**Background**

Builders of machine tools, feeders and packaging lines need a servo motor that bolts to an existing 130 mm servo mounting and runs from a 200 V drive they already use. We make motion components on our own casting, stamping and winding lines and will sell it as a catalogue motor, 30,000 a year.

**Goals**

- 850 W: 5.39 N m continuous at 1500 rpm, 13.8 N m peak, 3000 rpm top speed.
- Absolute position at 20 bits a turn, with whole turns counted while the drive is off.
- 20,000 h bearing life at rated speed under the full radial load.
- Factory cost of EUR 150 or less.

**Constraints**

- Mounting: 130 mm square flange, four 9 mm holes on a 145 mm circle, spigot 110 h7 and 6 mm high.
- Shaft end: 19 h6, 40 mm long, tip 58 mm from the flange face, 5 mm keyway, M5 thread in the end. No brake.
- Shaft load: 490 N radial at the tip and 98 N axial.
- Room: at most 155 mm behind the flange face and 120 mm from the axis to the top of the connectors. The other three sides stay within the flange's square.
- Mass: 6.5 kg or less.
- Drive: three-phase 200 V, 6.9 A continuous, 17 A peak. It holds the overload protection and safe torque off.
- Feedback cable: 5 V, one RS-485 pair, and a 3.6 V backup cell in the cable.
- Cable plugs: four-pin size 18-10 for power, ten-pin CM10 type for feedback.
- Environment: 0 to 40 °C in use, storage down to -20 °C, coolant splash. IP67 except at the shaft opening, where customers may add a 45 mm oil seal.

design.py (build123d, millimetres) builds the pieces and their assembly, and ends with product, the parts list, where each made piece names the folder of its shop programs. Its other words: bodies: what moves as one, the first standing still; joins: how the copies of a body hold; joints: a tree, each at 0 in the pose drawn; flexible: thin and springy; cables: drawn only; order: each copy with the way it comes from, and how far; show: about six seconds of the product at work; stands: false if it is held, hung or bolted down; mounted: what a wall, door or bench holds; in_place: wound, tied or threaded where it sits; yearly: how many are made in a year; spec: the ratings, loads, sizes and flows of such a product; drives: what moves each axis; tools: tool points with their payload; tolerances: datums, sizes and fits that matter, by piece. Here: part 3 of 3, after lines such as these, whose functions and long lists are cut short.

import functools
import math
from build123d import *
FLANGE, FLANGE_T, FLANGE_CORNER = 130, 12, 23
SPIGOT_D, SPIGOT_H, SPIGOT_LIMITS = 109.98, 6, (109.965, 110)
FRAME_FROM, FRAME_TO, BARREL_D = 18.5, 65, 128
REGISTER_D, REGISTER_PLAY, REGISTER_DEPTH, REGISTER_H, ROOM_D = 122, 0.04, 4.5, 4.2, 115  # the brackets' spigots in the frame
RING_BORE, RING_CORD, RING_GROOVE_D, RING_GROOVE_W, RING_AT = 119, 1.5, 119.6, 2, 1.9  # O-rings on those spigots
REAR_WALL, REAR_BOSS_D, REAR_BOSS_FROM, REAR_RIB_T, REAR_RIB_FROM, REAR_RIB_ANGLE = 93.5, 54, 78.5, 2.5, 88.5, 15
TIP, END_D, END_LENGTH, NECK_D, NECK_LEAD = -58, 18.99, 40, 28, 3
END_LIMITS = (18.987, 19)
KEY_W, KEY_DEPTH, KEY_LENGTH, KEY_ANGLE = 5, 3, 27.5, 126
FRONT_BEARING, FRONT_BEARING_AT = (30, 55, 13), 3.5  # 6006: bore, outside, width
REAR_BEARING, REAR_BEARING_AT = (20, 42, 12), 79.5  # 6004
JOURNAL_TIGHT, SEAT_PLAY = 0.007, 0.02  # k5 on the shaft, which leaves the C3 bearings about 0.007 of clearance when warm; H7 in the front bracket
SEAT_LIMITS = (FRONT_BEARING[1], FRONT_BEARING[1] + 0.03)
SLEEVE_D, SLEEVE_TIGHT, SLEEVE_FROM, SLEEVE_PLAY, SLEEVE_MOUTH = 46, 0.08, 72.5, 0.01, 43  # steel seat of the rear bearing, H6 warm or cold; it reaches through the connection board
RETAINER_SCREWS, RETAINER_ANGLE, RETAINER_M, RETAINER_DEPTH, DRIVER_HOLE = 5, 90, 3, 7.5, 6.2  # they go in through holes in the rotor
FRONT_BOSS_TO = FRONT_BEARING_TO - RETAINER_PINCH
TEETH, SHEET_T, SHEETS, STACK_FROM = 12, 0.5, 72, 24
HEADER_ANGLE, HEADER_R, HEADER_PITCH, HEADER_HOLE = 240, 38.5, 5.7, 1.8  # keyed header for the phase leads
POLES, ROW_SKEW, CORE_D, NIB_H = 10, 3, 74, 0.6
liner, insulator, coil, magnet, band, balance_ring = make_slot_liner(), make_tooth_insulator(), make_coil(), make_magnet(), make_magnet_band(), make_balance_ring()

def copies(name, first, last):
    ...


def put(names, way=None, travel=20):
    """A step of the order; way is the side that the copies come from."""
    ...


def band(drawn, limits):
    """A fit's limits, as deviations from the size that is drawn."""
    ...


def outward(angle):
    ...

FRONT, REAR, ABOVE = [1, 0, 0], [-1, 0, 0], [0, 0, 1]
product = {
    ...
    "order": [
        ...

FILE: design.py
        # The resin is poured under vacuum, between a mandrel in the bore and a silicone cup at each end. Then the frame's registers are turned to size, true to the bore, and its holes drilled.
        {"group": "stator", "steps": [put("Frame-1"), put("Stator key-1", REAR, 45), put("@winding", REAR, 60),
                                      *[{"put": [sector], "in_place": "poured"} for sector in copies("Slot resin", 1, TEETH)], put("Dowel-1", FRONT), put("Dowel-2", REAR)]},
        # Both bearings are pressed on by their inner rings, and the rotor is balanced on them.
        {"group": "rotor", "steps": [
            put("Shaft-1"), *[put(ring, REAR, 90) for ring in ("Balance ring-1", "@pack 1", "@pack 2")],
            *[put(f"Magnet-{row * POLES + k + 1}", outward(KEY_ANGLE + (row - 0.5) * ROW_SKEW + 360 * k / POLES)) for row in (0, 1) for k in range(POLES)],
            put("Balance ring-2", REAR, 50), {"put": ["Magnet band-1"], "in_place": "wound"}, {"put": ["Magnet band-2"], "in_place": "wound"},
            put(["Rear bearing inner ring-1", "Rear bearing outer ring-1"], REAR, 30),
            put("Bearing retainer-1", FRONT, 80), put(["Front bearing inner ring-1", "Front bearing outer ring-1"], FRONT, 80), put("Circlip-1", FRONT, 65)]},
        # The receptacle comes with its leads soldered, sleeved and crimped; plug and terminal drop through the box.
        {"group": "rear end", "steps": [
            put("Rear bracket-1"), put("Bearing sleeve-1", FRONT, 35), put("Encoder dowel-1", REAR),
            put("Power gasket-1", ABOVE), put(["Power receptacle shell-1", "Power receptacle insert-1", *copies("Power pin", 1, 4)], ABOVE), put(copies("Power screw", 1, 4), ABOVE, 35),
            put("Earth terminal-1", FRONT, 30), put("Earth screw-1", FRONT, 35), put("Wave washer-1", FRONT, 35), put("O-ring-2", FRONT)]},
        # The hub turns on a master taper under a microscope, and the disc is pushed until its tracks run true to 0.002; then the glue is cured by light.
        {"group": "disc", "steps": [put("Encoder hub-1"), put("Encoder dowel-4", outward(KEY_ANGLE)), put("Code disc-1", REAR), put("Turn magnet-1", REAR)]},
        {"group": "base", "steps": [put("Encoder base-1"), put(copies("Encoder dowel", 2, 3), REAR), put("Light source-1", REAR)]},
        {"group": "board", "steps": [put("Encoder board-1"), put(["Harness socket-1", "Light socket-1"], REAR)]},
        {"group": "cover", "steps": [
            put("Encoder cover-1"), put("Encoder gasket-1", ABOVE), put(["Encoder receptacle shell-1", "Encoder receptacle insert-1", *copies("Encoder pin", 1, 10)], ABOVE),
            put(copies("Small screw", 4, 7), ABOVE), put("Cover gasket-1", FRONT)]},
        # Two pins through the rotor's holes line the retainer up; a fixture guides the stator over the magnets.
        put("Front bracket-1"), put("O-ring-1", REAR), put("@rotor", REAR, 85), put(copies("Retainer screw", 1, RETAINER_SCREWS), REAR, 55),
        put("@stator", REAR, 100), put(copies("Bracket screw", 1, 4), FRONT, 40),
        # The phase plug goes in with the bracket held 50 off and a quarter turn round; turning it back lays the leads. Board and sleeve shut them off from all that turns.
        put(["Phase plug-1", *copies("Plug contact", 1, 3)], outward(HEADER_ANGLE - 90), 12), put("@rear end", REAR, 50), put(copies("Bracket screw", 5, 8), REAR, 60),
        # A gauge hub on the taper tells which shim to take. At the final test the poles' angle and the once-a-turn error are measured, and stored on the encoder board.
        put("Gap shim-1", REAR), put("@base", REAR), put(copies("Base screw", 1, 3), REAR, 25), put("@disc", REAR), put("Hub screw-1", REAR, 25),
        put("@board", REAR), put(copies("Small screw", 1, 3), REAR), put("Light plug-1", REAR),
        put("Harness plug-1", REAR), put("@cover", REAR, 30), put(copies("Cover screw", 1, 4), REAR, 40),
        put("Rating plate-1", ABOVE), put("Warning label-1", outward(180)),
    ],
    "show": [{"move": {"shaft": 90}, "seconds": 1}, {"move": {"shaft": -90}, "seconds": 1}, {"move": {"shaft": 1080}, "seconds": 3}, {"move": {"shaft": 0}, "seconds": 2}],
    "stands": False,
    "tolerances": {
        "Frame": {"features": [{"at": [0, REGISTER_D / 2, z], "size": "H7"} for z in (FRAME_FROM + RING_AT, FRAME_TO - RING_AT)]},
        "Front bracket": {"features": [{"at": [SPIGOT_D / 2, 0, -SPIGOT_H / 2], "size": band(SPIGOT_D, SPIGOT_LIMITS)},
                                       {"at": [(FRONT_BEARING[1] + SEAT_PLAY) / 2, 0, (FRONT_BEARING_AT + FRONT_BOSS_TO) / 2], "size": band(FRONT_BEARING[1] + SEAT_PLAY, SEAT_LIMITS)}]},
        # These tight fits are drawn at the middle of their bands: the journals' is k5, and the sleeve's keeps it tight in the warm bracket.
        "Shaft": {"features": [*[{"at": [(bore + JOURNAL_TIGHT) / 2, 0, z + width / 2], "size": "js5"}
                                 for (bore, _, width), z in ((FRONT_BEARING, FRONT_BEARING_AT), (REAR_BEARING, REAR_BEARING_AT))],
                               {"at": [END_D / 2, 0, TIP + END_LENGTH / 2], "size": band(END_D, END_LIMITS)}]},
        "Bearing sleeve": {"features": [{"at": [(SLEEVE_D + SLEEVE_TIGHT) / 2, 0, (REAR_BOSS_FROM + REAR_WALL) / 2], "size": "js7"}]},
        "Rear bracket": {"features": [{"at": [SLEEVE_D / 2, 0, (REAR_BOSS_FROM + REAR_WALL) / 2], "size": "JS7"}]},
    },
    "mounted": ["Front bracket-1"],
    "spec": {
        "size": [195, 130, 169], "grams": 5500, "volts": 200, "watts": 850, "ip": 67,  # the shaft opening excepted
        "mates": [["Front bracket-1", "PCD 145"], ["Shaft-1", "M5"]],
        "loads": [{"on": "Shaft-1", "newtons": 490, "way": [0, 0, -1], "at": [-TIP, 0, FLANGE / 2]}, {"on": "Shaft-1", "newtons": 98, "way": REAR, "at": [-TIP, 0, FLANGE / 2]},
                  {"joint": "shaft", "newton_metres": 13.8}],
    },
}
